Subject: Electric pushing and pulling actuator for our rental press stations

Hello,

We rent out small pressing and clamping stations to factories. Each station needs an electric linear servo actuator: a cylinder that moves a rod under position control. Units change hands every few months, and people who have never seen them set them up. We need 1,000 a year.

The rod must travel 152.4 mm (6 inches) at up to 127 mm/s, with 5.7 kN rated and 11.4 kN peak thrust, both ways. It moves up to 580 kg, sometimes upright. Our slide takes the side loads, keeps the rod from turning and has its own brake. Rated thrust must hold without a break. At full speed we need it for 10 seconds in any minute, lightly loaded in between. Play at the rod must stay under 0.2 mm.

The rear hangs in a fork for ISO 15552 MP4 mounts, size 63: 40 mm between the ears, with a 16 mm pin. Our rod eye is tapped M16 x 1.5, 24 mm deep. Retracted, the pin's centre to the rod's tip may be 390 mm at most. The bay is 90 mm wide and 120 mm high, sockets included. One fitter lifts it in overhead, so 6 kg is the limit.

Our amplifier runs on 230 V and gives 4 A, or 8 A at peak. It reads a 5 V incremental encoder with commutation tracks, and a thermal contact. Our cables end in MIL-DTL-26482 bayonet plugs, shell size 16: 8-way for power and 23-way for signals.

The halls are at about 25 °C, with dust, oil mist and splashes but no hosing. The rod will be run onto its end stops at homing speed, at a tenth of rated thrust. Our workshop regreases units between hires, so 2,000 running hours must pass before that is due, and ordinary tools must do the job.

We aim to pay no more than €1,500 each, without the amplifier.

Regards,
Purchasing, station rental

## Design

**What the stations ask of the rod**

1. **Load cases.** The governing loads are 5.7 kN continuous and 11.4 kN at peak, in push and in pull. A hanging 580 kg weighs 580 x 9.81 = 5.7 kN, so it uses the whole rating and only the peak accelerates it. Side load, rotation and parking belong to the slide.

**Fitting motor and travel into 390 mm**

2. **The motor surrounds the screw.** With a motor behind the screw, the length adds up to 59 mm of rod end, 156 of travel, 50 of nut, 28 of bearings, 100 of motor and 68 to the pin: 461 mm. A motor alongside, with a belt, needs about 2 x 75 = 150 mm across and fits neither side of the bay. I therefore make the rotor a long nut, and the rod's threaded end travels inside it. From pin to tip this takes 351 mm.

3. **Rollers carry the thrust.** A plain screw at this lead is about 34% efficient and would need 6.8 N m. A ball screw is efficient, but a 2.54 mm lead leaves room only for balls of about 1.6 mm, and the small travelling end would have to hold their return path. Planetary rollers need no return. Nine rollers of 5.1 mm run between a 15.3 mm thread on the rod and a 25.5 mm thread in the tube. Each has 19 mm of working thread, or 22 turns, so a flank carries 5,700 / (9 x 22) = 29 N.

4. **Teeth keep the rollers in step.** Seventeen teeth at both ends of each roller mesh with 51 on the rod. That is the same 1:3 as the diameters, so the rollers do not creep along the rod. Two bronze rings space them.

**Turning 4 A into 5.7 kN**

5. **Lead and torque.** At 127 mm/s a lead of 2.54 mm gives 3,000 rpm. Torque is 5,700 x 0.00254 / (2π x 0.77) = 3.0 N m, and 6.0 at peak. The 77% is an estimate for a greased screw.

6. **Motor.** Eight poles run in twelve teeth, with a 41 mm bore, a 76 mm stack and a 0.5 mm air gap. Rated torque asks for 15 kPa of shear at the bore, which is modest for neodymium. I estimate 1 N m/A, so with some drag and saturation about 3.1 A and 6.5 A, and 180 V of back-EMF at full speed. The four magnets of a row step by 3.75 degrees, a quarter of the cogging's 15 degree period.

7. **Whole stator rings.** Single-tooth segments take more copper, but every joint costs money and disturbs the bore. For the price, I stamp whole rings and wind them with a needle through a 2 mm lane.

**Carrying push and pull to one pin**

8. **Front bearings.** A face-to-face pair of 7007 angular contact bearings takes thrust both ways. At peak a ball carries 11,400 / (15 x sin 40°) = 1.2 kN. The rear 6906 floats against a wave spring, so warming does not load it.

9. **Tie rods.** Push goes through the case's shoulder to the rear eye. Pull goes through the faceplate and four M6 rods. Tightened to 10.16 N m, each holds 10.16 / (0.2 x 0.006) = 8.5 kN. The total of 34 kN is three times the peak pull, so the joints stay shut.

10. **Rod.** Its waist has 150 mm², so the peak gives 76 MPa. Fully out, taken as a 211 mm cantilever, it buckles at 37 kN.

11. **Rear eye.** It is 39.6 mm wide in the 40 mm fork. Two 15 mm bushes see 11,400 / (16 x 30) = 24 MPa.

**Surviving strangers**

12. **End stops.** A stop lies 2 mm beyond each end of travel: a rubber bumper, faced with metal so that the rubber never rubs. Homing at 570 N presses it with about 1.3 MPa.

13. **Sealing.** A wiper and a lip seal run on the chromed rod. O-rings close the spigots and gaskets the sockets.

14. **Wiring.** No wire moves. A phenolic tube keeps the power leads off the rotor. The encoder's leads have a loop that lets the signal socket be lifted 50 mm. Serrated washers carry the earth to the connector block.

**Making 1,000 a year**

- Case: 6063 extrusion, sawn and bored. Tie rod reliefs and cooling grooves come with the profile, which costs less than milling them.
- Faceplate, rear housing, rear cover, connector block: 6061, milled or turned, anodised. The spigots are turned, for alignment.
- Rotor tube: 16MnCr5, threaded, case-hardened, ground on its seats and lapped.
- Rod (42CrMo4) and rollers (100Cr6): turned, threaded, hobbed, hardened and lapped. Necks beside the roller screw's threads let the tools run out. Lapping avoids the cost of thread grinding, but needs rollers sorted into sets.
- Gland: brass, turned. Carrier rings and thrust disc: phosphor bronze, turned.
- Locknut and encoder stub: C45, turned.
- Tie rods: 42CrMo4 bar with rolled threads.
- Laminations: stamped M400-50A. End insulators: moulded PBT-GF30, with draft on rim and tabs.
- Lead guard: sawn phenolic tube. Bumpers: die-cut nitrile. Block gasket: laser-cut nitrile, because its webs are narrow.
- Bought: bearings, magnets, encoder, thermal switch, sockets, seals, bushes, circlips, grease nipple and fasteners.

**Assembly**

1. Bond, wind, connect and pot the stator, then bond it into the case from the rear.
2. Fit the rear stop and encoder stub in the tube. Add magnets, glass wrap, front bearings and locknut.
3. Slide the rotor in from the front and add the shim. Fit rear bearing and rear housing.
4. Set rollers, carrier rings and circlips on the rod. Grease the cluster and screw it into the tube.
5. Slide on the faceplate with grease nipple, gland, bumper and tie rods, using a thin sleeve over the rod's thread.
6. Fit encoder and rear cover, and tighten the nuts crosswise.
7. Fit earth lead, block and power socket. Phase the encoder through the well under the signal socket, then close it.

Regreasing with the front open takes a fitting sleeve and a fresh phasing of the encoder. To spare both, a nipple on top of the faceplate feeds a 3 mm hole into the room ahead of the front bearings, which the rollers adjoin when the rod is run out. Until tests show that grease gets to both this way, the rod eye comes off and four nuts release the faceplate, which draws off forward with the tie rods. The wave spring can then part rotor and rear housing by 1.7 mm, more than the 1 mm that the encoder's tether gives. So the encoder's set screw is slackened first, and the encoder is phased again afterwards.

**Check against the brief**

- Travel 152.4 mm: met.
- Speed 127 mm/s, thrust 5.7 and 11.4 kN, 580 kg: to be tested. The sums above reach them, but motor torque, efficiency and bearing rating still have to be confirmed.
- Current and voltage: estimated 3.1 A, 6.5 A and 180 V of back-EMF; to be tested.
- Duty: to be tested. I estimate a 92 W winding loss when holding. At standstill one phase can take two thirds of that, twice its even share, and the single thermal switch may sit by another, so the hottest coil's temperature has to be worked out and measured before release. Full thrust at full speed loses about 330 W, or 55 W averaged over 10 seconds a minute. The body should shed about 120 W.
- Play under 0.2 mm: 0.15 mm from the thread sizes; to be tested, since lapping adds to it and sorting the rollers trims it.
- Pin to tip 390 mm: met, 351 mm.
- Bay 90 x 120 mm: met, 77.4 x 105 mm.
- Mass 6 kg: met, 5.2 kg.
- Fork, pin, rod eye, plugs, encoder and thermal contact: met. The rear eye is 39.6 mm wide for 40 and bushed for 16 mm. The rod has 27 mm of M16 x 1.5 ahead of its flats, for an eye 24 mm deep. The sockets are size 16 with 8 and 23 ways, and the 23-way one serves a 5 V encoder with commutation and a thermal switch.
- Dust, oil mist and splashes: to be tested.
- Stops at homing speed: to be tested.
- 2,000 hours between greasings: to be tested; I estimate 3,500 hours with the case at 65 °C, and half that for each 15 °C more. So 2,000 hours last only up to 77 °C. Holding rated thrust without a break heats the case more than the full-speed duty does; how far is still to be calculated, and above 77 °C the case needs more cooling surface or the screw and bearings a longer-lived grease.
- Ordinary tools: missed. Regreasing with the front open also takes a fitting sleeve, and current in the winding to phase the encoder. The grease port in the faceplate, used with a grease gun and the rod run out, is there to spare both; whether fresh grease reaches rollers and front bearings, and where the old goes, has to be tested.
- €1,500: not costed. The extrusion, whole stator rings and lapped threads serve it, but parts and assembly must be priced at 1,000 a year before production is released.

**Weak spots**

- The stops will not take a crash at full speed. The load alone brings ½ x 580 x 0.127² = 4.7 J and the rotor adds more, so the amplifier's travel limits must prevent it. They count only once the axis has homed, so until then its speed limit is set to 2 mm/s, the homing speed. An upright axis homes upward, with the weight of that station's load added to the tenth of rated thrust, because 570 N alone would let 580 kg run down. At full load that makes 5.7 + 0.57 = 6.3 kN, or about 3.4 A. A sheet with these settings goes with every unit.
- Lead accuracy and life of the lapped threads must be proved on the first units.
- A load can drive the screw back, so the slide's brake must hold before torque goes off. The stop circuit therefore has the amplifier bring the rod to rest, then closes the brake, and takes torque off only once it has closed. A power cut gives no warning, and holding the load through one is missed so far: the brake must be spring-applied, the buyer has yet to say whether it is and how fast it closes, and how far 580 kg drops has to be tested. The model below has no brake, and the actuator must not go into production until this is settled and the grease port has passed its test.
- The encoder is incremental, so the axis homes after each power-up.
- The grease port is unproven; if it fails its test, regreasing means opening the front and phasing the encoder again.

design.py (build123d, millimetres) builds the pieces and their assembly, and ends with product, the parts list, where each made piece names the folder of its shop programs. Its other words: bodies: what moves as one, the first standing still; joins: how the copies of a body hold; joints: a tree, each at 0 in the pose drawn; couples: gears, screws, belts and cables; cables: drawn only; order: each copy with the way it comes from, and how far; show: about six seconds of the product at work; stands: false if it is held, hung or bolted down; mounted: what a wall, door or bench holds; planet: wheels on a carrier; in_place: wound, tied or threaded where it sits; yearly: how many are made in a year; spec: the ratings, loads, sizes and flows of such a product; drives: what moves each axis; tools: tool points with their payload. Part 1 of 3:

FILE: design.py
"""Linear servo actuator, frame 30: a brushless motor whose rotor is the long nut of an inverted planetary roller screw.

Pieces on the axis are built along their own z, which points to the rear, with their y up.
A size whose name ends in _AT is a station: the distance behind the faceplate's flat face.
"""

import math
from functools import cache

from build123d import *


# Frame
FRAME, FRAME_R = 77.4, 7  # the faceplate
REAR_FRAME, REAR_FRAME_R = 76.2, 8  # ears and rear cover
EDGE = 0.6  # chamfer on the outer faces
LEAD_IN = 0.5  # chamfer on seats and spigots
SPIGOT_PLAY = 0.05
TIE_SQUARE = 63.5
TIE_D, TIE_HOLE = 6, 6.6
TIE_AT, TIE_L, TIE_THREAD = 0.5, 282, 18  # 10.16 N m on the nuts gives 8.5 kN a rod, half the yield of tempered 42CrMo4
DOWEL_D, DOWEL_L, DOWEL_SEAT, DOWEL_HOLE, DOWEL_DEPTH = 3, 8, 2.98, 3.2, 5  # tight in the case, free in the end pieces
DOWEL_XY = (20, -32.5)
CORD, GROOVE_DEPTH, GROOVE_W = 2, 1.6, 2.7  # O-rings squeezed by a fifth
GROOVE_FROM_TIP = 2

# Faceplate
FACE_T = 12
PILOT_D, PILOT_H = 50.8, 2.3  # 2 inch mounting pilot
NOSE_D, NOSE_L, NOSE_R, NOSE_ROOT_R = 40, 15, 1.2, 1.5
FACE_SPIGOT_L = 11  # clamps the front bearings' outer rings through the shim
NUT_ROOM_D = 54
BUMPER_ROOM_D, BUMPER_ROOM_AT = 30.4, 5  # guides the stop washer; the bumper lies in a groove at the floor
PORT_AT, PORT_TAP_DEPTH, PORT_DRILL_DEPTH = 6, 7, 16.5  # the grease port, drilled down from the top
PORT_FEED_D, PORT_FEED_H = 3, 24  # leads from the port into the locknut's room; the height is from the axis
NIPPLE_D, NIPPLE_L, NIPPLE_HEX = 6, 5.5, (7, 3)  # DIN 71412 A, M6 x 1
NIPPLE_HEAD = [(4.8, 0), (4.8, 6), (6.5, 7.5), (6.5, 8.5), (3, 10.5), (0, 10.5)]

# Case
CASE_W, CASE_L = 74.5, 203
CASE_FLAT = 52  # width of each flat side between the corner reliefs
CASE_TOP_R, CASE_SIDE_R, CASE_RELIEF_R = 3, 2, 6  # edges of top and bottom, edges of the sides, corner reliefs
CASE_GROOVES = [(8.6, 1, 0.5), (13.2, 2.8, 1.8), (19.3, 4.6, 3.4)]  # height from the axis, width, depth
CASE_GROOVE_R = 0.4
CASE_THROAT_D, CASE_THROAT_L = 56, 6  # shoulder behind the front bearings
END_TURN_ROOM_D = 65
WIRE_HOLE_D, WIRE_SLEEVE = 22, (20, 21.9, 6)  # the sleeve's bore, outside and length
EARTH_X = 14.5
CASE_AT = FACE_T

# Rear housing and cover
HOUSING_L, EAR_T = 45, 9
HOUSING_W, HOUSING_BOW_R = 76, 110
PAD_W, PAD_H, PAD_ROOT_R, PAD_EDGE_R = 43, 46.3, 6.5, 1.5  # the pad's height is from the axis
NOTCH_R, NOTCH_EDGE_R = 10.5, 2
HOUSING_SPIGOT_L = 8
STUB_ROOM_D = 34
ENCODER_ROOM_D, ENCODER_ROOM_AT = 62, 236
PASSAGE_D, PASSAGE_H, PASSAGE_LEAD_IN = 5.5, -28, 0.3  # passes the thermal switch's plug
WELL_FLOOR_H = 25  # the well under the feedback receptacle opens on the encoder's set screw and plugs
COVER_T = 12
COVER_SPIGOT_L, COVER_ROOM_D, COVER_FLOOR = 6, 44, 8  # the room clears the encoder, and leaves a stiff ring under the nuts
EYE_W, EYE_R, EYE_Z, EYE_ROOT_R = 39.6, 16, 32, 8.5  # the cover is the rear mount: an eye to ISO 15552 MP4, size 63, for a fork 40 wide
EYE_CHEEK_R = 3  # blends the eye's cheeks into the plate, clear of the fork's ears
EYE_BUSH, EYE_BUSH_PRESS = (16, 18, 15), 0.02  # for that standard's 16 pin
HOUSING_AT = CASE_AT + CASE_L
COVER_AT = HOUSING_AT + HOUSING_L
BODY_L = COVER_AT + COVER_T

# Connector block, gaskets and labels
BLOCK_W, BLOCK_L, BLOCK_H, BLOCK_R = 46, 34.5, 15.5, 1.5
BLOCK_SCREWS = (38, 26)
BLOCK_SCREW_D, BLOCK_SCREW_L, BLOCK_HOLE = 2.5, 16, 2.9
BLOCK_SINK_D, BLOCK_SINK_DEPTH = 5, 4.1
BOND_WASHER = (2.7, 4.8, 0.45)  # serrated; bites the counterbore's bare floor and so earths block and receptacle
BLOCK_TAP_DEPTH, BLOCK_DRILL_DEPTH = 5, 6.5
POCKET_W, POCKET_L, POCKET_DEPTH, POCKET_R = 37, 12, 6, 4.5  # room for the earth screw
POWER_AT, FEEDBACK_AT = 174.5, 239
GASKET_T, GASKET_GAP = 0.5, 0.4  # free and squeezed
LABEL_T, LABEL_R = 0.1, 1.5
RATING_LABEL, RATING_LABEL_AT = (33, 61), 126
TYPE_LABEL, TYPE_LABEL_AT = (12.7, 54), 39.5

# Receptacles: MIL-DTL-26482 series I box mount with crimp contacts, shell size 16
FLANGE_W, FLANGE_T, FLANGE_R, FLANGE_SCREWS, FLANGE_HOLE = 31, 1.6, 3, 24.6, 3.2
SHELL_D, SHELL_BORE, SHELL_H, SHELL_FOOT_D, SHELL_FOOT_H = 25.4, 22.6, 12.6, 26.8, 2.6
KEYWAYS = [(90, 3.2), (-5, 1.6), (-55, 1.6), (-125, 1.6), (185, 1.6)]  # angle, width
KEYWAY_DEPTH = 0.7
STUD_D, STUD_OUT, STUD_H = 2, 1.4, 9.3
STUD_ANGLES = (-90, 30, 150)
BARREL_D, BARREL_L, BARREL_HOLE, BARREL_LEAD_IN = 24.1, 5.5, 24.5, 0.3
INSERT_D, INSERT_H, PIN_H = 21, 4, 10.5
CRIMP_L, CRIMP_SUNK = 3.5, 3  # each contact's crimp barrel ends inside its own cavity of the insert
POWER_PIN, POWER_RINGS = (1.6, 2.6), [(0, 1), (6.3, 7)]  # pin and crimp barrel; radius and count of each ring
SIGNAL_PIN, SIGNAL_RINGS = (1, 1.8), [(0, 1), (4, 7), (8, 15)]  # 22 thin pins and a thick one, set in even rings
FLANGE_SCREW_D, FLANGE_SCREW_L = 3, 8
FLANGE_TAP_DEPTH, FLANGE_DRILL_DEPTH = 6.5, 8.5
LOCK_WASHER = (3.1, 5.6, 1)  # DIN 7980

# Gland
GLAND_FLANGE_D, GLAND_FLANGE_T = 31, 1
GLAND_D, GLAND_OUT = 28.5, 4.5
CROWN_D, CROWN_BORE, CROWN_OUT = 26.5, 21, 7
CROWN_SLOT_W, CROWN_SLOT_DEPTH, GLAND_TURN = 8, 2, 55
GLAND_THREAD, GLAND_PITCH, GLAND_THREAD_L = 28, 1.5, 10
GLAND_RELIEF_D, GLAND_RELIEF_W, FACE_RELIEF_D, FACE_RELIEF_W = 25.8, 2.5, 28.6, 3
GLAND_PILOT_D, GLAND_BORE = 25, 16
SEAL_D, SEAL_H, SEAL_GROOVE_W, SEAL_Z = 22, 4, 4.5, 4.5
WIPER_H, WIPER_LIP, WIPER_Z, WIPER_MOUTH_D = 3, 1.2, -0.8, 19.5  # with the rod on its rear stop, the lip is still 1 onto the round shank
GLAND_L = NOSE_L + BUMPER_ROOM_AT

# Roller screw
STROKE, LEAD, OVERTRAVEL = 152.4, 2.54, 2
STARTS, ROLLERS = 3, 9
MODULE, ROLLER_TEETH = 0.3, 17
PRESSURE_ANGLE, BACKLASH = 20, 0.03
ROD_TEETH = STARTS * ROLLER_TEETH
ROLLER_PD = MODULE * ROLLER_TEETH
PITCH = LEAD / STARTS
ROD_PD = STARTS * ROLLER_PD
TUBE_PD = ROD_PD + 2 * ROLLER_PD
ORBIT_R = (ROD_PD + ROLLER_PD) / 2
CREST, ROOT, ROOT_FLAT = 0.12, 0.2, 0.06  # from the pitch line; 0.15 of backlash, trimmed by sorting the rollers
THREAD_ANGLE = 90
ARCH_R = ROLLER_PD / 2 / math.sin(math.radians(THREAD_ANGLE / 2))  # the rollers' flanks are arched, and touch at the pitch line only
SCREW_TURN = 40  # how the rod's flats stand
ROLLER_L, GEAR_W, RUN_OUT = 35, 4, 4
ROLLER_NECK_D, JOURNAL_D, JOURNAL_L, JOURNAL_HOLE = 4.3, 2.42, 4, 2.5
CARRIER_D, CARRIER_BORE, CARRIER_T, CARRIER_PLAY, CARRIER_EDGE = 24.6, 16, 6, 0.1, 0.2
CLIP_T, CLIP_GROOVE_D, CLIP_GROOVE_W = 1.5, 15.2, 1.6  # DIN 471 16 x 1.5, the heavy type, good for 16 kN
CLIP_LUG, CLIP_BACK, CLIP_EYE, CLIP_LUG_W, CLIP_GAP = 4.1, 3.2, 1.7, 3.4, 3.3

# End stops: the rod meets metal, which spreads the load over a rubber bumper and takes all rubbing
BUMPER_T, FRONT_BUMPER, REAR_BUMPER = 3, (18, 32.4), (8, 26.5)  # bore and outside
STOP_WASHER = (17, 30, 3)  # ISO 7089 M16, hardened; the front circlip lands on it, and neither turns
THRUST_DISC_D, THRUST_DISC_T, THRUST_DISC_EDGE = 25.6, 2, 0.2  # turns with the rotor, in grease, against the rod's tail
FRONT_STOP_AT = BUMPER_ROOM_AT + BUMPER_T + STOP_WASHER[2]

# Rotor tube, locknut and stub
TUBE_AT, TUBE_L, TUBE_D = 14, 221, 34
TUBE_SHOULDER_D, TUBE_SHOULDER_L, TUBE_SHOULDER_R, MAGNET_STOP_D = 42, 5, 1.5, 36
NUT_PITCH, NUT_RELIEF_D, NUT_RELIEF_W, NUT_THREAD_L = 1.5, 32.8, 3, 7.5  # M35 x 1.5
UNDERCUT_W, UNDERCUT_DEPTH = 1.5, 0.3  # run-out for the grinding wheel
NUT_D, NUT_T, NUT_FACE_D, NUT_SLOT_W, NUT_SLOT_DEPTH = 47, 8, 42, 5, 3
NUT_SCREW_D, NUT_SCREW_L, NUT_SCREW_PAD, NUT_SCREW_ANGLES = 4, 6, (2.5, 1), (45, 225)  # their brass pads lock the nut
TUBE_SOCKET_D, TUBE_SOCKET_L = 26, 23
STUB_THREAD, STUB_PITCH, STUB_PLUG_L, STUB_THREAD_SPARE = 27, 1, 11, 1.5  # M27 x 1, tightened to 25 N m: the stub is the rod's rear stop
STUB_PILOT_D, STUB_PILOT_L, STUB_PILOT_PLAY, STUB_LEAD_IN = 27.2, 3, 0.03, 0.3
STUB_RELIEF_D, STUB_RELIEF_W, STUB_FLANGE_D, STUB_FLANGE_T = 25.6, 1.5, 29, 1.5
SPANNER_HOLE_D, SPANNER_HOLE_DEPTH, SPANNER_HOLES = 4, 4, 19
STUB_D, STUB_END_AT = 9.97, 261

# Rod
ROD_D, ROD_OUT = 15.93, 59  # the chrome adds 0.024
END_THREAD, END_PITCH, END_THREAD_L, END_CHAMFER = 16, 1.5, 33, 1.3  # M16 x 1.5 6g rod end
END_CREST_D, END_ROOT_D, END_ROOT_FLAT = 15.8, 14.05, 0.25  # pitch diameter 14.92; the crests leave room in the gland for a fitting sleeve
FLATS, FLATS_Z, FLATS_L = 14, 27, 9  # for a 14 spanner, wholly ahead of the gland
WAIST_D, WAIST_R, SEAL_LEAD_IN = 13.8, 0.4, 20  # behind the flats a cone of that angle leads wiper and seal onto the shank
ROD_NECK_D, ROD_NECK_L, ROD_TAIL = 14.4, 4.5, 1.3
ROLLER_AT = FRONT_STOP_AT + OVERTRAVEL + STROKE + CLIP_T + CARRIER_T + CARRIER_PLAY
CLUSTER_Z = ROD_OUT + ROLLER_AT
ROD_L = CLUSTER_Z + ROLLER_L + CARRIER_PLAY + CARRIER_T + CLIP_GROOVE_W + ROD_TAIL

# Bearings: bore, outside, width, ball, number of balls
FRONT_BEARING = (35, 62, 14, 8, 15)  # 7007, a matched pair whose light preload is ground in: it is set once the outer rings touch
REAR_BEARING = (30, 47, 9, 4.8, 14)  # 6906
BEARING_PRESS = 0.015  # journals m5
SHIM_BORE, SHIM_D, SHIM_GAP = 50, 61.9, 1
SHIM_NIP = 0.03  # the shim is ground this much over the measured gap; at 60 K the aluminium pocket grows only 0.02
WAVE_D, WAVE_BORE, WAVE_T, WAVE_H = 46.6, 39.2, 0.6, 2.2  # at its working height; 3.9 when free
FACE_SPIGOT_AT = FACE_T + FACE_SPIGOT_L
FRONT_BEARING_AT = FACE_SPIGOT_AT + SHIM_GAP
SHOULDER_AT = FRONT_BEARING_AT + 2 * FRONT_BEARING[2]
REAR_BEARING_AT = 216
SPRING_SEAT_AT = REAR_BEARING_AT + REAR_BEARING[2] + WAVE_H
STUB_AT = TUBE_AT + TUBE_L - STUB_PLUG_L

# Motor: 12 teeth, 8 poles
STATOR_AT, STATOR_SEAT_D, STATOR_D, STATOR_BORE = 72, 68, 67.85, 41  # a bond line of 0.075
LAMINATIONS, LAMINATION_T = 152, 0.5
TEETH, TOOTH_W, TOOTH_NECK, TOOTH_ROOT, SLOT_MOUTH, SLOT_R = 12, 5.4, 22.3, 29.4, 2.4, 0.5
LINER_T = 0.25
INSULATOR_D, INSULATOR_T = 64, 1.5
GUIDE_H, GUIDE_T, GUIDE_W, GUIDE_R, GUIDE_DRAFT = 5, 1.2, 7, 0.25, 1
COIL_INSET, COIL_BEND_R, COIL_END = 0.4, 0.8, 4.3
NEEDLE_LANE = 2  # stays free between a slot's two coils, for a winding needle of 1.4; the separator goes in after it
LINK_D, LINK_RADII, PHASE_ANGLES = 1, (23.5, 25.5, 27.5), (60, 90, 120)
LINK_GAP, LEG_D, LEG_ANGLE = 0.3, 0.8, 4
SPLICE_D, SPLICE_L, SPLICE_ANGLE = 2.4, 6, 2.5
SWITCH, SWITCH_ANGLE, SWITCH_TAG_D, SWITCH_TAG_L, SWITCH_TAGS = (7, 11, 3.2), 270, 1.2, 1, 5  # in its insulating cap, opposite the phase leads
SWITCH_PAD = (9, 16, 0.5)  # aramid, between the links and the switch
PHASE_LEAD_D, SWITCH_LEAD_D, SIGNAL_LEAD_D = 1.7, 1.2, 0.8
POTTING_BORE, POTTING_D, FRONT_POTTING_H, REAR_POTTING_H = 41.2, 64.4, 8.5, 15  # buries splices, switch and tags 2 deep and more
GUARD_AT, GUARD_D, GUARD_T, GUARD_L = 151, 41, 1, 59  # keeps the leads off the rotor
POLES, MAGNET_T, MAGNET_ARC, MAGNETS_IN_ROW, WRAP_T = 8, 2.7, 42, 4, 0.3
SKEW = 360 / math.lcm(TEETH, POLES) / MAGNETS_IN_ROW  # the magnets of a row step through one period of the cogging, which cancels it
STACK_L = LAMINATIONS * LAMINATION_T
MAGNET_L = STACK_L / MAGNETS_IN_ROW
STACK_END_AT = STATOR_AT + STACK_L
COIL_TOP = INSULATOR_T + COIL_BEND_R + COIL_END

# Encoder
ENCODER_D, ENCODER_Z, ENCODER_L, ENCODER_BORE, ENCODER_HUB_D = 37, 7.5, 18, 10, 13  # it rides on the stub, clear of floor and cover
TETHER_BORE, TETHER_D, TETHER_T, TETHER_W, TETHER_H = 32, 40, 0.3, 7, 6  # gives 1 either way along the axis; warming asks for 0.2
TETHER_SCREWS, TETHER_TURN, TETHER_TAB = 48, 135, 4
TETHER_SCREW_D, TETHER_SCREW_L, TETHER_TAP_DEPTH, TETHER_DRILL_DEPTH = 3, 5, 5.5, 6.5
COLLAR_D, COLLAR_L, SET_SCREW_D, SET_SCREW_L, SET_SCREW_Z = 17, 5, 3, 4, 3.7
SOCKET_BOSS, SOCKET_Z, SOCKET_DEPTH = (19, 6.5), 10, 3
PLUG_T, PLUG_L, PLUG_KEY, PLUG_GRIP, PLUG_PITCH = 3, 5.5, 1.2, 0.04, 1.25
ENCODER_PLUG, SWITCH_PLUG, PLUG_COLUMNS = (11, 2.5), (3.8, -6), 8  # width and place
TERMINAL_D, TERMINAL_T, TERMINAL_NECK, TERMINAL_BARREL_D, TERMINAL_BARREL_L = 5.7, 0.75, 4.2, 3.3, 4.8
EARTH_SCREW_L = 6

# Standard fasteners
CAP_HEADS = {2.5: (4.5, 2.5, 2), 3: (5.5, 3, 2.5)}  # ISO 4762: head, height, key
PAN_HEAD = (5.6, 2.4)  # ISO 7045 M3
TIE_NUT, TIE_WASHER = (10, 5.2), (6.4, 12, 1.6)  # ISO 4032 and ISO 7089, M6
TAP_DRILL = {2.5: 2.05, 3: 2.5, 4: 3.3, 6: 5}

BASE = (Align.CENTER, Align.CENTER, Align.MIN)
TOP = (Align.CENTER, Align.CENTER, Align.MAX)


def polar(radius, angle):
    return radius * math.cos(math.radians(angle)), radius * math.sin(math.radians(angle))


def grid(width, length):
    return [(x * width / 2, y * length / 2) for x, y in ((1, 1), (-1, 1), (-1, -1), (1, -1))]


def half_section(points):
    """The half section of a turned piece, from (diameter, z) corners; a third number rounds that corner."""
    with BuildSketch(Plane.XZ) as section:
        with BuildLine():
            Polyline([(p[0] / 2, p[1]) for p in points], close=True)
        make_face()
        for d, z, radius in (p for p in points if len(p) == 3):
            fillet(section.vertices().sort_by_distance((d / 2, z, 0))[0], radius)
    return section.sketch


def round_corners(sketch, spots, radius):
    fillet([sketch.vertices().sort_by_distance((x, y, 0))[0] for x, y in spots], radius)


def band(bore, outer, start, end):
    return half_section([(bore, start), (outer, start), (outer, end), (bore, end)])


def ring(bore, outer, length):
    with BuildPart() as piece:
        revolve(band(bore, outer, 0, length), Axis.Z)
    return piece.part


def blind_hole(d, depth, tap_depth=0):
    """A drilled hole along -z with its point; with tap_depth, tapped to d so far."""
    drill = TAP_DRILL[d] if tap_depth else d
    thread = [(d, -tap_depth), (drill, -tap_depth)] if tap_depth else []
    with BuildPart() as hole:
        revolve(half_section([(0, 0), (d, 0), *thread, (drill, -depth), (0, -depth - 0.18 * drill)]), Axis.Z)
    return hole.part


def spigot_outline(bore, root, tip):
    """A spigot for that bore, from its root to its tip, with a 30 degree lead-in."""
    d, way = bore - SPIGOT_PLAY, math.copysign(1, tip - root)
    return [(d, root), (d, tip - way * 0.9), (d - 2 * LEAD_IN, tip)]


def spigot_groove(bore, root, tip):
    """The O-ring groove of that spigot: floor diameter, start and end."""
    way = math.copysign(1, tip - root)
    return bore - 2 * GROOVE_DEPTH, *sorted((tip - way * GROOVE_FROM_TIP, tip - way * (GROOVE_FROM_TIP + GROOVE_W)))


FACE_SPIGOT = (FRONT_BEARING[1], FACE_T, FACE_SPIGOT_AT)
HOUSING_SPIGOT = (STATOR_SEAT_D, 0, -HOUSING_SPIGOT_L)
COVER_SPIGOT = (ENCODER_ROOM_D, 0, -COVER_SPIGOT_L)
GLAND_RING_AT = BUMPER_ROOM_AT - GROOVE_FROM_TIP - GROOVE_W / 2


def cut_spigot_groove(spigot):
    floor, start, end = spigot_groove(*spigot)
    revolve(band(floor, spigot[0], start, end), Axis.Z, mode=Mode.SUBTRACT)


def frame_outline(size=FRAME, radius=FRAME_R):
    with BuildSketch() as outline:
        RectangleRounded(size, size, radius)
    return outline.sketch


def cut_through(spots, d):
    with Locations(*spots):
        Cylinder(d / 2, 2 * BODY_L, mode=Mode.SUBTRACT)


def cut_dowel_hole(d, z, way):
    with Locations(Plane((*DOWEL_XY, z), z_dir=(0, 0, -way))):
        add(blind_hole(d, DOWEL_DEPTH), mode=Mode.SUBTRACT)


# ---- Housing ----

NOSE_OUTLINE = [(NOSE_D, -NOSE_L, NOSE_R), (NOSE_D, -PILOT_H, NOSE_ROOT_R), (PILOT_D - 2 * EDGE, -PILOT_H), (PILOT_D, EDGE - PILOT_H), (PILOT_D, 0)]


def make_faceplate():
    thread_end = GLAND_THREAD_L - NOSE_L
    relief_end = thread_end + FACE_RELIEF_W
    with BuildPart() as plate:
        extrude(frame_outline(), FACE_T)
        chamfer(plate.faces().sort_by(Axis.Z)[0].edges(), EDGE)
        revolve(half_section([(0, -NOSE_L), *NOSE_OUTLINE, *spigot_outline(*FACE_SPIGOT), (0, FACE_SPIGOT_AT)]), Axis.Z)
        cut_spigot_groove(FACE_SPIGOT)
        gland_seat = [(GLAND_THREAD, -NOSE_L), (GLAND_THREAD, thread_end), (FACE_RELIEF_D, thread_end), (FACE_RELIEF_D, relief_end),
                      (GLAND_PILOT_D + 2 * LEAD_IN, relief_end), (GLAND_PILOT_D, relief_end + LEAD_IN), (GLAND_PILOT_D, BUMPER_ROOM_AT)]
        rooms = [(BUMPER_ROOM_D, BUMPER_ROOM_AT), (BUMPER_ROOM_D, FACE_T), (NUT_ROOM_D, FACE_T), (NUT_ROOM_D, FACE_SPIGOT_AT)]
        revolve(half_section([(0, -NOSE_L), *gland_seat, *rooms, (0, FACE_SPIGOT_AT)]), Axis.Z, mode=Mode.SUBTRACT)
        revolve(band(0, FRONT_BUMPER[1], BUMPER_ROOM_AT, BUMPER_ROOM_AT + BUMPER_T), Axis.Z, mode=Mode.SUBTRACT)
        revolve(band(0, GLAND_PILOT_D + 2 * GROOVE_DEPTH, GLAND_RING_AT - GROOVE_W / 2, GLAND_RING_AT + GROOVE_W / 2), Axis.Z, mode=Mode.SUBTRACT)
        cut_through(grid(TIE_SQUARE, TIE_SQUARE), TIE_D)
        with Locations(Plane.YX), Locations(*grid(TIE_SQUARE, TIE_SQUARE)):
            Cone(TIE_D / 2 - EDGE, TIE_D / 2 + 0.4, EDGE + 0.4, align=TOP, mode=Mode.SUBTRACT)
        cut_dowel_hole(DOWEL_HOLE, FACE_T, -1)
        with Locations(Plane((0, FRAME / 2, PORT_AT), x_dir=(-1, 0, 0), z_dir=(0, 1, 0))):
            add(blind_hole(NIPPLE_D, PORT_DRILL_DEPTH, PORT_TAP_DEPTH), mode=Mode.SUBTRACT)
        with Locations((0, PORT_FEED_H, PORT_AT)):
            Cylinder(PORT_FEED_D / 2, FACE_T, align=BASE, mode=Mode.SUBTRACT)
    return plate.part


def case_section():
    """The extruded outline: four flats, relieved corners for the tie rods, and cooling grooves in both sides."""
    with BuildSketch() as section:
        Rectangle(CASE_W, CASE_FLAT)
        Rectangle(CASE_FLAT, CASE_W)
        round_corners(section, grid(CASE_FLAT, CASE_FLAT), CASE_RELIEF_R)
        round_corners(section, grid(CASE_FLAT, CASE_W), CASE_TOP_R)
        round_corners(section, grid(CASE_W, CASE_FLAT), CASE_SIDE_R)
        for height, width, depth in CASE_GROOVES:
            with Locations(*grid(CASE_W, 2 * height)):
                RectangleRounded(2 * depth, width, CASE_GROOVE_R, mode=Mode.SUBTRACT)
    return section.sketch


BEARING_SEAT_L = SHOULDER_AT - CASE_AT
STATOR_SEAT_Z = STATOR_AT - CASE_AT
CASE_FRONT_BORE = [(FRONT_BEARING[1] + 2 * LEAD_IN, 0), (FRONT_BEARING[1], 0.9), (FRONT_BEARING[1], BEARING_SEAT_L), (CASE_THROAT_D, BEARING_SEAT_L), (CASE_THROAT_D, BEARING_SEAT_L + CASE_THROAT_L)]
CASE_REAR_BORE = [(END_TURN_ROOM_D, BEARING_SEAT_L + CASE_THROAT_L), (END_TURN_ROOM_D, STATOR_SEAT_Z), (STATOR_SEAT_D, STATOR_SEAT_Z), (STATOR_SEAT_D, CASE_L - 0.9), (STATOR_SEAT_D + 2 * LEAD_IN, CASE_L)]


def make_case():
    with BuildPart() as case:
        extrude(case_section(), CASE_L)
        revolve(half_section([(0, 0), *CASE_FRONT_BORE, *CASE_REAR_BORE, (0, CASE_L)]), Axis.Z, mode=Mode.SUBTRACT)
        with Locations(Plane((0, CASE_W / 2, POWER_AT - CASE_AT), x_dir=(-1, 0, 0), z_dir=(0, 1, 0))):
            Cylinder(WIRE_HOLE_D / 2, CASE_W / 4, align=TOP, mode=Mode.SUBTRACT)
            with Locations((EARTH_X, 0)):
                Cylinder(FLANGE_SCREW_D / 2, CASE_W / 4, align=TOP, mode=Mode.SUBTRACT)
            with Locations(*grid(*BLOCK_SCREWS)):
                add(blind_hole(BLOCK_SCREW_D, BLOCK_DRILL_DEPTH, BLOCK_TAP_DEPTH), mode=Mode.SUBTRACT)
        cut_dowel_hole(DOWEL_SEAT, 0, 1)
        cut_dowel_hole(DOWEL_SEAT, CASE_L, -1)
    return case.part


def ear_outline():
    """The rear housing's front flange: the frame's square with the connector pad on top."""
    with BuildSketch() as outline:
        add(frame_outline(REAR_FRAME, REAR_FRAME_R))
        Rectangle(PAD_W, PAD_H, align=(Align.CENTER, Align.MIN))
        round_corners(outline, grid(PAD_W, REAR_FRAME)[:2], PAD_ROOT_R)
        round_corners(outline, grid(PAD_W, 2 * PAD_H)[:2], PAD_EDGE_R)
    return outline.sketch


def waist_outline():
    """The rear housing's body: three bowed sides and the pad, notched for the tie rods."""
    with BuildSketch() as outline:
        Rectangle(2 * FRAME, 2 * FRAME)
        for angle in (0, 180, 270):
            with PolarLocations(HOUSING_BOW_R - HOUSING_W / 2, 1, angle + 180):
                Circle(HOUSING_BOW_R, mode=Mode.INTERSECT)
        with Locations((0, PAD_H)):
            Rectangle(2 * FRAME, FRAME, align=(Align.CENTER, Align.MIN), mode=Mode.SUBTRACT)
        with Locations(*grid(PAD_W + FRAME, PAD_W + FRAME)):
            RectangleRounded(FRAME, FRAME, NOTCH_R, mode=Mode.SUBTRACT)
        fillet([v for v in outline.vertices() if max(abs(v.X), -v.Y) > TIE_SQUARE / 2 + 1], NOTCH_EDGE_R)
        round_corners(outline, grid(PAD_W, 2 * PAD_H)[:2], PAD_EDGE_R)
    return outline.sketch


ENCODER_FLOOR_Z = ENCODER_ROOM_AT - HOUSING_AT
HOUSING_FRONT_BORE = [(REAR_BEARING[1] + 2, -HOUSING_SPIGOT_L), (REAR_BEARING[1], 1 - HOUSING_SPIGOT_L), (REAR_BEARING[1], SPRING_SEAT_AT - HOUSING_AT),
                      (STUB_ROOM_D, SPRING_SEAT_AT - HOUSING_AT), (STUB_ROOM_D, ENCODER_FLOOR_Z)]
PASSAGE_L = HOUSING_SPIGOT_L + ENCODER_FLOOR_Z
TETHER_SPOTS = [polar(TETHER_SCREWS / 2, TETHER_TURN + turn) for turn in (0, 180)]


def cut_receptacle_seat(depth):
    Cylinder(BARREL_HOLE / 2, depth, align=TOP, mode=Mode.SUBTRACT)
    Cone(BARREL_HOLE / 2, BARREL_HOLE / 2 + BARREL_LEAD_IN, BARREL_LEAD_IN, align=TOP, mode=Mode.SUBTRACT)
    with Locations(*grid(FLANGE_SCREWS, FLANGE_SCREWS)):
        add(blind_hole(FLANGE_SCREW_D, FLANGE_DRILL_DEPTH, FLANGE_TAP_DEPTH), mode=Mode.SUBTRACT)


def make_rear_housing():
    with BuildPart() as housing:
        extrude(ear_outline(), EAR_T)
        extrude(waist_outline(), HOUSING_L, dir=(0, 0, 1))
        revolve(half_section([(0, 0), *spigot_outline(*HOUSING_SPIGOT), (0, -HOUSING_SPIGOT_L)]), Axis.Z)
        cut_spigot_groove(HOUSING_SPIGOT)
        encoder_room = [(ENCODER_ROOM_D, ENCODER_FLOOR_Z), (ENCODER_ROOM_D, HOUSING_L - LEAD_IN), (ENCODER_ROOM_D + 2 * LEAD_IN, HOUSING_L)]
        revolve(half_section([(0, -HOUSING_SPIGOT_L), *HOUSING_FRONT_BORE, *encoder_room, (0, HOUSING_L)]), Axis.Z, mode=Mode.SUBTRACT)
        cut_through(grid(TIE_SQUARE, TIE_SQUARE), TIE_HOLE)
        with Locations(Plane((0, PAD_H, FEEDBACK_AT - HOUSING_AT), x_dir=(-1, 0, 0), z_dir=(0, 1, 0))):
            cut_receptacle_seat(PAD_H - WELL_FLOOR_H)
        with Locations((0, PASSAGE_H, -HOUSING_SPIGOT_L)):
            Cylinder(PASSAGE_D / 2, PASSAGE_L, align=BASE, mode=Mode.SUBTRACT)
            Cone(PASSAGE_D / 2 + PASSAGE_LEAD_IN, PASSAGE_D / 2, PASSAGE_LEAD_IN, align=BASE, mode=Mode.SUBTRACT)
        with Locations(*[(*spot, ENCODER_FLOOR_Z) for spot in TETHER_SPOTS]):
            add(blind_hole(TETHER_SCREW_D, TETHER_DRILL_DEPTH, TETHER_TAP_DEPTH), mode=Mode.SUBTRACT)
        cut_dowel_hole(DOWEL_HOLE, 0, 1)
    return housing.part


EYE_PIN = Location(Plane.YZ) * Pos(0, EYE_Z)
BUSH_PLACES = [EYE_PIN * Rot(0, turn, 0) * Pos(0, 0, EYE_W / 2 - LEAD_IN - EYE_BUSH[2]) for turn in (0, 180)]


def eye_outline():
    """The eye seen along its pin, standing on the cover's plate."""
    foot = EYE_R + EYE_ROOT_R
    with BuildSketch(Plane.YZ) as outline:
        with BuildLine():
            root = RadiusArc((foot, COVER_T), (EYE_R, COVER_T + EYE_ROOT_R), EYE_ROOT_R)
            flank = Line(root @ 1, (EYE_R, EYE_Z))
            mirror(about=Plane.YZ)
            ThreePointArc(flank @ 1, (0, EYE_Z + EYE_R), (-EYE_R, EYE_Z))
            Line((-foot, COVER_T), root @ 0)
        make_face()
    return outline.sketch


def make_rear_cover():
    seat = EYE_BUSH[1]
    half_bore = [(seat, EYE_W / 2 - LEAD_IN), (seat + 2 * LEAD_IN, EYE_W / 2), (0, EYE_W / 2)]
    with BuildPart() as bore:
        revolve(half_section([*half_bore, *[(d, -z) for d, z in half_bore[::-1]]]), Axis.Z)
    with BuildPart() as cover:
        extrude(frame_outline(REAR_FRAME, REAR_FRAME_R), COVER_T)
        chamfer(cover.faces().sort_by(Axis.Z)[-1].edges(), EDGE)
        extrude(eye_outline(), EYE_W / 2 + EYE_CHEEK_R, both=True)
        with BuildSketch(Plane.XZ):
            with Locations(*[(x * (EYE_W + REAR_FRAME) / 2, COVER_T) for x in (-1, 1)]):
                RectangleRounded(REAR_FRAME, REAR_FRAME, EYE_CHEEK_R, align=(Align.CENTER, Align.MIN))
        extrude(amount=REAR_FRAME / 2, both=True, mode=Mode.SUBTRACT)
        add(EYE_PIN * bore.part, mode=Mode.SUBTRACT)
        revolve(half_section([(0, 0), *spigot_outline(*COVER_SPIGOT), (0, -COVER_SPIGOT_L)]), Axis.Z)
        cut_spigot_groove(COVER_SPIGOT)
        revolve(band(0, COVER_ROOM_D, -COVER_SPIGOT_L, COVER_T - COVER_FLOOR), Axis.Z, mode=Mode.SUBTRACT)
        cut_through(grid(TIE_SQUARE, TIE_SQUARE), TIE_HOLE)
    return cover.part


def make_eye_bush():
    bore, outside, length = EYE_BUSH
    with BuildPart() as bush:
        revolve(band(bore, outside + EYE_BUSH_PRESS, 0, length), Axis.Z)
        chamfer(bush.edges().filter_by(GeomType.CIRCLE), 0.2)
    return bush.part


def make_tie_rod():
    with BuildPart() as rod:
        Cylinder(TIE_D / 2, TIE_L, align=BASE)
        chamfer(rod.edges().filter_by(GeomType.CIRCLE), LEAD_IN)
    return rod.part


def block_outline():
    with BuildSketch() as outline:
        RectangleRounded(BLOCK_W, BLOCK_L, BLOCK_R)
    return outline.sketch


def make_connector_block():
    with BuildPart() as block:
        extrude(block_outline(), BLOCK_H)
        chamfer(block.faces().sort_by(Axis.Z)[-1].edges(), EDGE / 2)
        with BuildSketch():
            RectangleRounded(POCKET_W, POCKET_L, POCKET_R)
        extrude(amount=POCKET_DEPTH, mode=Mode.SUBTRACT)
        with Locations((0, 0, BLOCK_H)):
            cut_receptacle_seat(BLOCK_H)
            with Locations(*grid(*BLOCK_SCREWS)):
                CounterBoreHole(BLOCK_HOLE / 2, BLOCK_SINK_D / 2, BLOCK_SINK_DEPTH)
    return block.part


def block_window():
    with BuildSketch() as window:
        RectangleRounded(POCKET_W, POCKET_L, POCKET_R)
        Circle(BARREL_HOLE / 2)
    return window.sketch


def make_block_gasket():
    with BuildPart() as gasket:
        with BuildSketch():
            add(block_outline())
            add(block_window(), mode=Mode.SUBTRACT)
            with Locations(*grid(*BLOCK_SCREWS)):
                Circle(BLOCK_HOLE / 2, mode=Mode.SUBTRACT)
        extrude(amount=GASKET_T)
    return gasket.part


def make_wire_sleeve():
    return ring(*WIRE_SLEEVE)


def label(size):
    with BuildPart() as foil:
        with BuildSketch():
            RectangleRounded(*size, LABEL_R)
        extrude(amount=LABEL_T)
    return foil.part


def make_rating_label():
    return label(RATING_LABEL)


def make_type_label():
    return label(TYPE_LABEL)


# ---- Gland and seals; the gland's z = 0 seats on the nose ----

GLAND_FRONT = [(CROWN_D - EDGE, -CROWN_OUT), (CROWN_D, EDGE / 2 - CROWN_OUT), (CROWN_D, -GLAND_OUT), (GLAND_D - EDGE, -GLAND_OUT), (GLAND_D, EDGE / 2 - GLAND_OUT),
               (GLAND_D, -GLAND_FLANGE_T), (GLAND_FLANGE_D - EDGE, -GLAND_FLANGE_T), (GLAND_FLANGE_D, EDGE / 2 - GLAND_FLANGE_T)]
GLAND_REAR = [(GLAND_FLANGE_D, 0), (GLAND_THREAD, 0), (GLAND_THREAD, GLAND_THREAD_L - 1), (GLAND_THREAD - 2, GLAND_THREAD_L), *spigot_outline(GLAND_PILOT_D, GLAND_THREAD_L, GLAND_L)]
GLAND_MOUTH = [(CROWN_BORE, -CROWN_OUT), (CROWN_BORE, -GLAND_OUT), (WIPER_MOUTH_D, -GLAND_OUT), (WIPER_MOUTH_D, WIPER_Z + WIPER_H), (GLAND_BORE, WIPER_Z + WIPER_H)]


def make_gland():
    with BuildPart() as gland:
        revolve(half_section([*GLAND_FRONT, *GLAND_REAR, (GLAND_BORE + 2 * LEAD_IN, GLAND_L), (GLAND_BORE, GLAND_L - LEAD_IN), *GLAND_MOUTH[::-1]]), Axis.Z)
        revolve(band(GLAND_RELIEF_D, GLAND_FLANGE_D, 0, GLAND_RELIEF_W), Axis.Z, mode=Mode.SUBTRACT)
        revolve(band(0, SEAL_D, WIPER_Z, WIPER_Z + WIPER_H), Axis.Z, mode=Mode.SUBTRACT)
        revolve(band(0, SEAL_D, SEAL_Z, SEAL_Z + SEAL_GROOVE_W), Axis.Z, mode=Mode.SUBTRACT)
        with Locations((0, 0, -CROWN_OUT)), PolarLocations(0, 2, angular_range=180):
            Box(GLAND_FLANGE_D, CROWN_SLOT_W, CROWN_SLOT_DEPTH, align=BASE, mode=Mode.SUBTRACT)
    return gland.part


def make_rod_seal():
    """A U-cup with its heel on z = 0; both lips are drawn 0.2 into what they press on."""
    middle = (ROD_D + SEAL_D) / 2
    inner_lip = [(middle - 1.2, SEAL_H), (ROD_D + 0.6, SEAL_H), (ROD_D - 0.4, 0.8 * SEAL_H), (ROD_D + 0.3, 0.4 * SEAL_H), (ROD_D + 0.3, 0)]
    with BuildPart() as seal:
        revolve(half_section([(middle, SEAL_H / 2), *inner_lip, *[(2 * middle - d, z) for d, z in inner_lip[::-1]]]), Axis.Z)
    return seal.part


def make_wiper():
    with BuildPart() as wiper:
        revolve(half_section([(SEAL_D, 0), (SEAL_D, WIPER_H), (ROD_D + 1, WIPER_H), (ROD_D + 1, 0.5), (ROD_D - 0.4, -WIPER_LIP), (ROD_D + 1, -WIPER_LIP), (WIPER_MOUTH_D - 0.2, 0)]), Axis.Z)
    return wiper.part


def o_ring(bore):
    with BuildPart() as seal:
        Torus((bore + CORD) / 2, CORD / 2)
    return seal.part


def make_gland_o_ring():
    return o_ring(GLAND_PILOT_D)


def make_faceplate_o_ring():
    return o_ring(FACE_SPIGOT[0] - 2 * CORD)


def make_housing_o_ring():
    return o_ring(HOUSING_SPIGOT[0] - 2 * CORD)


def make_cover_o_ring():
    return o_ring(COVER_SPIGOT[0] - 2 * CORD)


def make_front_bumper():
    return ring(*FRONT_BUMPER, BUMPER_T)


def make_rear_bumper():
    return ring(*REAR_BUMPER, BUMPER_T)


def make_stop_washer():
    return ring(*STOP_WASHER)


def make_thrust_disc():
    with BuildPart() as disc:
        Cylinder(THRUST_DISC_D / 2, THRUST_DISC_T, align=BASE)
        chamfer(disc.edges().filter_by(GeomType.CIRCLE), THRUST_DISC_EDGE)
    return disc.part


# ---- Roller screw ----

def half_groove(height, arch_r=None):
    """Half the width of the thread's groove, that far from the pitch line toward the crest."""
    angle = math.radians(THREAD_ANGLE / 2)
    relief = height**2 / (2 * arch_r * math.cos(angle) ** 3) if arch_r else 0
    return ROOT_FLAT / 2 + (ROOT + height) * math.tan(angle) + relief


def threaded_core(pitch_d, starts, start, end, groove, inside=False, left=False, arch_r=None):
    """All that lies inside a thread of the roller screw, from start to end. A groove's middle crosses +x at z = groove."""
    lead = starts * PITCH

    def helix(height, z):
        return Pos(0, 0, groove + z) * Wire([Edge.make_helix(lead, lead, pitch_d / 2 + (-height if inside else height), lefthand=left)])

    rising = [(height, half_groove(height, arch_r)) for height in ((-ROOT, 0, CREST) if arch_r else (-ROOT, CREST))]
    falling = [(height, PITCH - z) for height, z in rising[::-1]]
    strips = [[(-ROOT, -rising[0][1]), rising[0]], rising, [rising[-1], falling[0]], falling]
    turn = [Shell.make_loft([helix(*point) for point in strip]).face() for strip in strips]
    steps = range(math.floor((start - groove) / PITCH) - starts - 1, math.ceil((end - groove) / PITCH) + 1)
    flanks = Shell([face.moved(Pos(0, 0, k * PITCH)) for k in steps for face in turn])
    block = Solid.make_box(4 * pitch_d, 4 * pitch_d, end - start, Plane((-2 * pitch_d, -2 * pitch_d, start)))
    return min(block.split(flanks, Keep.ALL), key=lambda solid: len(solid.faces()))


def tooth_gaps(teeth):
    """The gaps of an involute gear that has a tooth on +x."""
    pitch_r = MODULE * teeth / 2
    base_r, root_r, top_r = pitch_r * math.cos(math.radians(PRESSURE_ANGLE)), pitch_r - 1.25 * MODULE, pitch_r + 1.1 * MODULE

    def involute(radius):
        pressure = math.acos(min(base_r / radius, 1))
        return math.tan(pressure) - pressure

    half = (math.pi * MODULE / 2 + BACKLASH) / (2 * pitch_r) - involute(pitch_r)
    flank = [polar(r, math.degrees(half + involute(r))) for r in (root_r, pitch_r, top_r)]
    other = [(x, -y) for x, y in flank]
    with BuildSketch() as gap:
        with BuildLine():
            ThreePointArc(*flank)
            Line(flank[-1], other[-1])
            ThreePointArc(*other)
            Line(other[0], flank[0])
        make_face()
    with BuildSketch() as gaps:
        with PolarLocations(0, teeth, 180 / teeth):
            add(gap.sketch)
    return gaps.sketch


def cut_timing_teeth(teeth, start):
    """Teeth at both ends of the roller cluster, which begins at z = start."""
    gaps = tooth_gaps(teeth)
    ends = [Pos(0, 0, z - 0.5) * face for z in (start, start + ROLLER_L - GEAR_W) for face in gaps.faces()]
    extrude(ends, GEAR_W + 1, dir=(0, 0, 1), mode=Mode.SUBTRACT)


def make_roller():
    """One left-hand start, which runs on through the teeth. z = 0 is the front shoulder."""
    chamfer_d = JOURNAL_D - 0.4
    journal = [(0, -JOURNAL_L), (chamfer_d, -JOURNAL_L), (JOURNAL_D, 0.2 - JOURNAL_L), (JOURNAL_D, 0), (0, 0)]
    with BuildPart() as roller:
        add(threaded_core(ROLLER_PD, 1, 0, ROLLER_L, 0, left=True, arch_r=ARCH_R))
        for z in (GEAR_W, ROLLER_L - GEAR_W - RUN_OUT):
            revolve(band(ROLLER_NECK_D, 2 * ROLLER_PD, z, z + RUN_OUT), Axis.Z, mode=Mode.SUBTRACT)
        revolve([*half_section(journal).faces(), *half_section([(d, ROLLER_L - z) for d, z in journal]).faces()], Axis.Z)
        cut_timing_teeth(ROLLER_TEETH, 0)
    return roller.part


CLIP_Z = (CLUSTER_Z - CARRIER_PLAY - CARRIER_T - CLIP_GROOVE_W, CLUSTER_Z + ROLLER_L + CARRIER_PLAY + CARRIER_T)
DRIVE_THREAD_Z = (CLUSTER_Z + GEAR_W + RUN_OUT, CLUSTER_Z + ROLLER_L - GEAR_W - RUN_OUT)
ROD_GEAR_D = ROD_PD + 2 * MODULE
END_TURNS = round(END_THREAD_L / END_PITCH)
WAIST_Z = FLATS_Z + FLATS_L
SHANK_Z = WAIST_Z + (ROD_D - WAIST_D) / 2 / math.tan(math.radians(SEAL_LEAD_IN))
END_OUTLINE = [(END_CREST_D - 2 * END_CHAMFER, 0), (END_CREST_D, END_CHAMFER), (END_CREST_D, WAIST_Z - (END_CREST_D - WAIST_D) / 2), (WAIST_D, WAIST_Z, WAIST_R), (ROD_D, SHANK_Z)]


def end_thread_turn():
    """One turn of the rod end's groove."""
    mouth = END_ROOT_FLAT / 2 + (END_THREAD - END_ROOT_D) / 2 * math.tan(math.radians(30))
    section = half_section([(END_ROOT_D, -END_ROOT_FLAT / 2), (END_THREAD, -mouth), (END_THREAD, mouth), (END_ROOT_D, END_ROOT_FLAT / 2)])
    with BuildPart() as groove:
        sweep(section, Edge.make_helix(END_PITCH, END_PITCH, END_ROOT_D / 2), is_frenet=True)
    return groove.part


def make_rod():
    """z = 0 is the tip."""
    with BuildPart() as end:
        revolve(half_section([(0, 0), *END_OUTLINE, (0, SHANK_Z)]), Axis.Z)
        with Locations(*[(0, 0, k * END_PITCH) for k in range(-1, END_TURNS)]):
            add(end_thread_turn(), mode=Mode.SUBTRACT)
        with Locations(*[(0, y * (FLATS + ROD_D) / 2, FLATS_Z) for y in (-1, 1)]):
            Box(ROD_D, ROD_D, FLATS_L, align=BASE, mode=Mode.SUBTRACT)
    cluster_end = CLUSTER_Z + ROLLER_L
    with BuildPart() as rod:
        revolve(half_section([(0, SHANK_Z), (ROD_D, SHANK_Z), (ROD_D, ROD_L - LEAD_IN), (ROD_D - 2 * LEAD_IN, ROD_L), (0, ROD_L)]), Axis.Z)
        cuts = [(CLIP_GROOVE_D, z, z + CLIP_GROOVE_W) for z in CLIP_Z]
        cuts += [(ROD_GEAR_D, CLUSTER_Z, cluster_end), (ROD_NECK_D, CLUSTER_Z - ROD_NECK_L, CLUSTER_Z), (ROD_NECK_D, CLUSTER_Z + GEAR_W, cluster_end - GEAR_W), (ROD_NECK_D, cluster_end, cluster_end + ROD_NECK_L)]
        for d, start, stop in cuts:
            revolve(band(d, 2 * ROD_D, start, stop), Axis.Z, mode=Mode.SUBTRACT)
        cut_timing_teeth(ROD_TEETH, CLUSTER_Z)
        add([end.part, threaded_core(ROD_PD, STARTS, *DRIVE_THREAD_Z, CLUSTER_Z)])
    return rod.part


def make_carrier_ring():
    with BuildPart() as carrier:
        revolve(band(CARRIER_BORE, CARRIER_D, 0, CARRIER_T), Axis.Z)
        chamfer(carrier.edges().filter_by(GeomType.CIRCLE), CARRIER_EDGE)
        cut_through([polar(ORBIT_R, 360 * k / ROLLERS) for k in range(ROLLERS)], JOURNAL_HOLE)
    return carrier.part


def make_circlip():
    inner, across = CLIP_GROOVE_D / 2, (CLIP_GAP + CLIP_LUG_W) / 2
    down = math.sqrt((inner + CLIP_LUG - CLIP_EYE) ** 2 - across**2)
    with BuildPart() as clip:
        with BuildSketch():
            with Locations((0, 0.2 * CLIP_BACK)):
                Circle(inner + 0.8 * CLIP_BACK)
            with Locations((-across, -0.6 * inner), (across, -0.6 * inner)):
                Rectangle(CLIP_LUG_W, inner + CLIP_LUG, align=(Align.CENTER, Align.MAX))
            Circle(inner + CLIP_LUG, mode=Mode.INTERSECT)
            Circle(inner, mode=Mode.SUBTRACT)
            Rectangle(CLIP_GAP, inner + 2 * CLIP_LUG, align=(Align.CENTER, Align.MAX), mode=Mode.SUBTRACT)
            with Locations((-across, -down), (across, -down)):
                Circle(CLIP_EYE / 2, mode=Mode.SUBTRACT)
        extrude(amount=CLIP_T)
    return clip.part


# ---- Rotor ----

SHOULDER_Z, MAGNET_Z, REAR_JOURNAL_Z = (station - TUBE_AT for station in (SHOULDER_AT, STATOR_AT, REAR_BEARING_AT))
TUBE_THREAD_L = TUBE_L - TUBE_SOCKET_L

FRONT_JOURNAL_D, REAR_JOURNAL_D = (bearing[0] + BEARING_PRESS for bearing in (FRONT_BEARING, REAR_BEARING))
FRONT_JOURNAL_Z = NUT_THREAD_L + NUT_RELIEF_W
STUB_THREAD_Z = (TUBE_L - STUB_PLUG_L - STUB_THREAD_SPARE, TUBE_L - STUB_PILOT_L)
TUBE_OUTLINE = [(FRONT_BEARING[0] - 2, 0), (FRONT_BEARING[0], 1), (FRONT_BEARING[0], NUT_THREAD_L), (NUT_RELIEF_D, NUT_THREAD_L), (NUT_RELIEF_D, FRONT_JOURNAL_Z),
                (FRONT_JOURNAL_D, FRONT_JOURNAL_Z), (FRONT_JOURNAL_D, SHOULDER_Z), (TUBE_SHOULDER_D, SHOULDER_Z), (TUBE_SHOULDER_D, SHOULDER_Z + TUBE_SHOULDER_L),
                (MAGNET_STOP_D, SHOULDER_Z + TUBE_SHOULDER_L, TUBE_SHOULDER_R), (MAGNET_STOP_D, MAGNET_Z), (TUBE_D, MAGNET_Z), (TUBE_D, REAR_JOURNAL_Z),
                (REAR_JOURNAL_D, REAR_JOURNAL_Z), (REAR_JOURNAL_D, TUBE_L - STUB_LEAD_IN), (REAR_JOURNAL_D - 2 * STUB_LEAD_IN, TUBE_L)]
TUBE_MOUTH = [(TUBE_PD + 2 * LEAD_IN, 0), (TUBE_PD - 2 * LEAD_IN, 2 * LEAD_IN * math.tan(math.radians(60)))]  # leads the rollers in
TUBE_GROOVES = [(FRONT_BEARING[0] - 2 * UNDERCUT_DEPTH, SHOULDER_Z - UNDERCUT_W, SHOULDER_Z), (REAR_BEARING[0] - 2 * UNDERCUT_DEPTH, REAR_JOURNAL_Z, REAR_JOURNAL_Z + UNDERCUT_W)]
TUBE_TURN = SCREW_TURN - 360 * ((ROLLER_AT - TUBE_AT + PITCH / 2) % PITCH) / LEAD  # puts its crests into the rollers' grooves


def make_rotor_tube():
    """Three right-hand starts inside; z = 0 is the open front."""
    inner, outer = STUB_THREAD_Z
    socket = [(STUB_PILOT_D + 2 * STUB_LEAD_IN, TUBE_L), (STUB_PILOT_D, TUBE_L - STUB_LEAD_IN), (STUB_PILOT_D, outer), (STUB_THREAD, outer), (STUB_THREAD, inner),
              (TUBE_SOCKET_D, inner), (TUBE_SOCKET_D, TUBE_THREAD_L), (0, TUBE_THREAD_L)]
    with BuildPart() as tube:
        revolve(half_section([(0, TUBE_MOUTH[-1][1]), *TUBE_MOUTH[::-1], *TUBE_OUTLINE, *socket]), Axis.Z)
        for d, start, end in TUBE_GROOVES:
            revolve(band(d, TUBE_SHOULDER_D, start, end), Axis.Z, mode=Mode.SUBTRACT)
        add(threaded_core(TUBE_PD, STARTS, -1, TUBE_THREAD_L + 1, 0, inside=True), mode=Mode.SUBTRACT)
    return tube.part


NUT_OUTLINE = [(NUT_D - 2 * LEAD_IN, 0), (NUT_D, LEAD_IN), (NUT_D, NUT_T - 0.7), (NUT_FACE_D, NUT_T)]
NUT_SCREW_PLACES = [Rot(0, 0, angle) * Pos(FRONT_BEARING[0] / 2 + NUT_SCREW_L, 0, NUT_T / 2) * Rot(0, 90, 0) for angle in NUT_SCREW_ANGLES]


def make_locknut():
    with BuildPart() as nut:
        revolve(half_section([(FRONT_BEARING[0], 0), *NUT_OUTLINE, (FRONT_BEARING[0], NUT_T)]), Axis.Z)
        with BuildSketch():
            with PolarLocations(NUT_D / 2, 4):
                SlotOverall(2 * NUT_SLOT_DEPTH, NUT_SLOT_W)
        extrude(amount=NUT_T / 2, mode=Mode.SUBTRACT)
        with Locations(*NUT_SCREW_PLACES):
            Cylinder(NUT_SCREW_D / 2, 2 * NUT_SCREW_L + 1, mode=Mode.SUBTRACT)
    return nut.part


def make_locking_screw():
    pad_d, pad_l = NUT_SCREW_PAD
    with BuildPart() as screw:
        revolve(half_section([*shank(NUT_SCREW_D, NUT_SCREW_L - pad_l), (0, 0)]), Axis.Z)
        Cylinder(pad_d / 2, NUT_SCREW_L, align=TOP)
        cut_socket(NUT_SCREW_D / 2, 0, NUT_SCREW_D / 2)
    return screw.part


STUB_L = STUB_END_AT - STUB_AT
STUB_THREAD_L = STUB_PLUG_L - STUB_PILOT_L - STUB_RELIEF_W
STUB_PLUG = [(STUB_RELIEF_D, 0), (STUB_THREAD, (STUB_THREAD - STUB_RELIEF_D) / 2), (STUB_THREAD, STUB_THREAD_L), (STUB_RELIEF_D, STUB_THREAD_L), (STUB_RELIEF_D, STUB_PLUG_L - STUB_PILOT_L),
             (STUB_PILOT_D - STUB_PILOT_PLAY, STUB_PLUG_L - STUB_PILOT_L), (STUB_PILOT_D - STUB_PILOT_PLAY, STUB_PLUG_L), (STUB_FLANGE_D, STUB_PLUG_L)]
SPANNER_SPOTS = [(x, 0, STUB_PLUG_L + STUB_FLANGE_T) for x in (-SPANNER_HOLES / 2, SPANNER_HOLES / 2)]
STUB_SHAFT = [(STUB_FLANGE_D, STUB_PLUG_L + STUB_FLANGE_T), (STUB_D, STUB_PLUG_L + STUB_FLANGE_T, 0.5), (STUB_D, STUB_L - LEAD_IN), (STUB_D - 2 * LEAD_IN, STUB_L)]


def make_encoder_stub():
    with BuildPart() as stub:
        revolve(half_section([(0, 0), *STUB_PLUG, *STUB_SHAFT, (0, STUB_L)]), Axis.Z)
        with Locations(*SPANNER_SPOTS):
            add(blind_hole(SPANNER_HOLE_D, SPANNER_HOLE_DEPTH), mode=Mode.SUBTRACT)
    return stub.part


def make_magnet():
    with BuildPart() as magnet:
        revolve(band(TUBE_D + 0.04, TUBE_D + 2 * MAGNET_T, 0, MAGNET_L), Axis.Z, MAGNET_ARC)
    return magnet.part


def make_magnet_wrap():
    return ring(TUBE_D + 2 * MAGNET_T, TUBE_D + 2 * (MAGNET_T + WRAP_T), STACK_L)


def bearing_ring(bearing, outer, angular=False):
    """A ring with its raceway. An angular contact outer ring has its full shoulder at z = 0 only."""
    bore, outside, width, ball, _ = bearing
    middle = (bore + outside) / 2
    with BuildPart() as race:
        revolve(band(middle + 0.65 * ball, outside, 0, width) if outer else band(bore, middle - 0.65 * ball, 0, width), Axis.Z)
        chamfer(race.edges().filter_by(GeomType.CIRCLE), 0.4)
        with Locations((0, 0, width / 2)):
            Torus(middle / 2, ball / 2 + 0.01, mode=Mode.SUBTRACT)
        if angular:
            revolve(band(middle, middle + 0.96 * ball, width / 2, width), Axis.Z, mode=Mode.SUBTRACT)
    return race.part


def bearing_balls(bearing):
    bore, outside, width, ball, count = bearing
    middle = (bore + outside) / 2
    with BuildPart() as balls:
        revolve(band(middle - 0.3 * ball, middle + 0.3 * ball, width / 2 - 0.6 * ball, width / 2 + 0.2 * ball), Axis.Z)
        with Locations((0, 0, width / 2)), PolarLocations(middle / 2, count):
            Sphere(ball / 2)
    return balls.part


def make_front_bearing_outer_ring():
    return bearing_ring(FRONT_BEARING, True, angular=True)


def make_front_bearing_inner_ring():
    return bearing_ring(FRONT_BEARING, False)


def make_front_bearing_balls():
    return bearing_balls(FRONT_BEARING)


def make_rear_bearing_outer_ring():
    return bearing_ring(REAR_BEARING, True)


def make_rear_bearing_inner_ring():
    return bearing_ring(REAR_BEARING, False)


def make_rear_bearing_balls():
    return bearing_balls(REAR_BEARING)


def make_preload_shim():
    return ring(SHIM_BORE, SHIM_D, SHIM_GAP + SHIM_NIP)


def make_wave_spring():
    wave = (WAVE_H - WAVE_T) / 2
    rims = [Edge.make_spline([(*polar(d / 2, a), wave + wave * math.cos(math.radians(3 * a))) for a in range(0, 360, 10)], periodic=True) for d in (WAVE_BORE, WAVE_D)]
    with BuildPart() as spring:
        extrude(Face.make_surface_from_curves(*rims), WAVE_T, dir=(0, 0, 1))
    return spring.part


# ---- Stator; a tooth lies on +x ----

HALF_SLOT = 180 / TEETH
SLOT_SLOPE = math.tan(math.radians(HALF_SLOT))


def both_sides(side, middle):
    """An outline in the slot that follows the tooth on +x, from its (x, y, radius) corners on that tooth's side and its tip in the slot's middle."""
    cos, sin = polar(1, 2 * HALF_SLOT)
    return [*side, (middle, middle * SLOT_SLOPE, 0), *[(x * cos + y * sin, x * sin - y * cos, r) for x, y, r in side[::-1]]]


def beside_middle(x, width):
    """The y at which a gap of that width, along the slot's middle, ends toward the tooth."""
    return x * SLOT_SLOPE - width / 2 / math.cos(math.radians(HALF_SLOT))
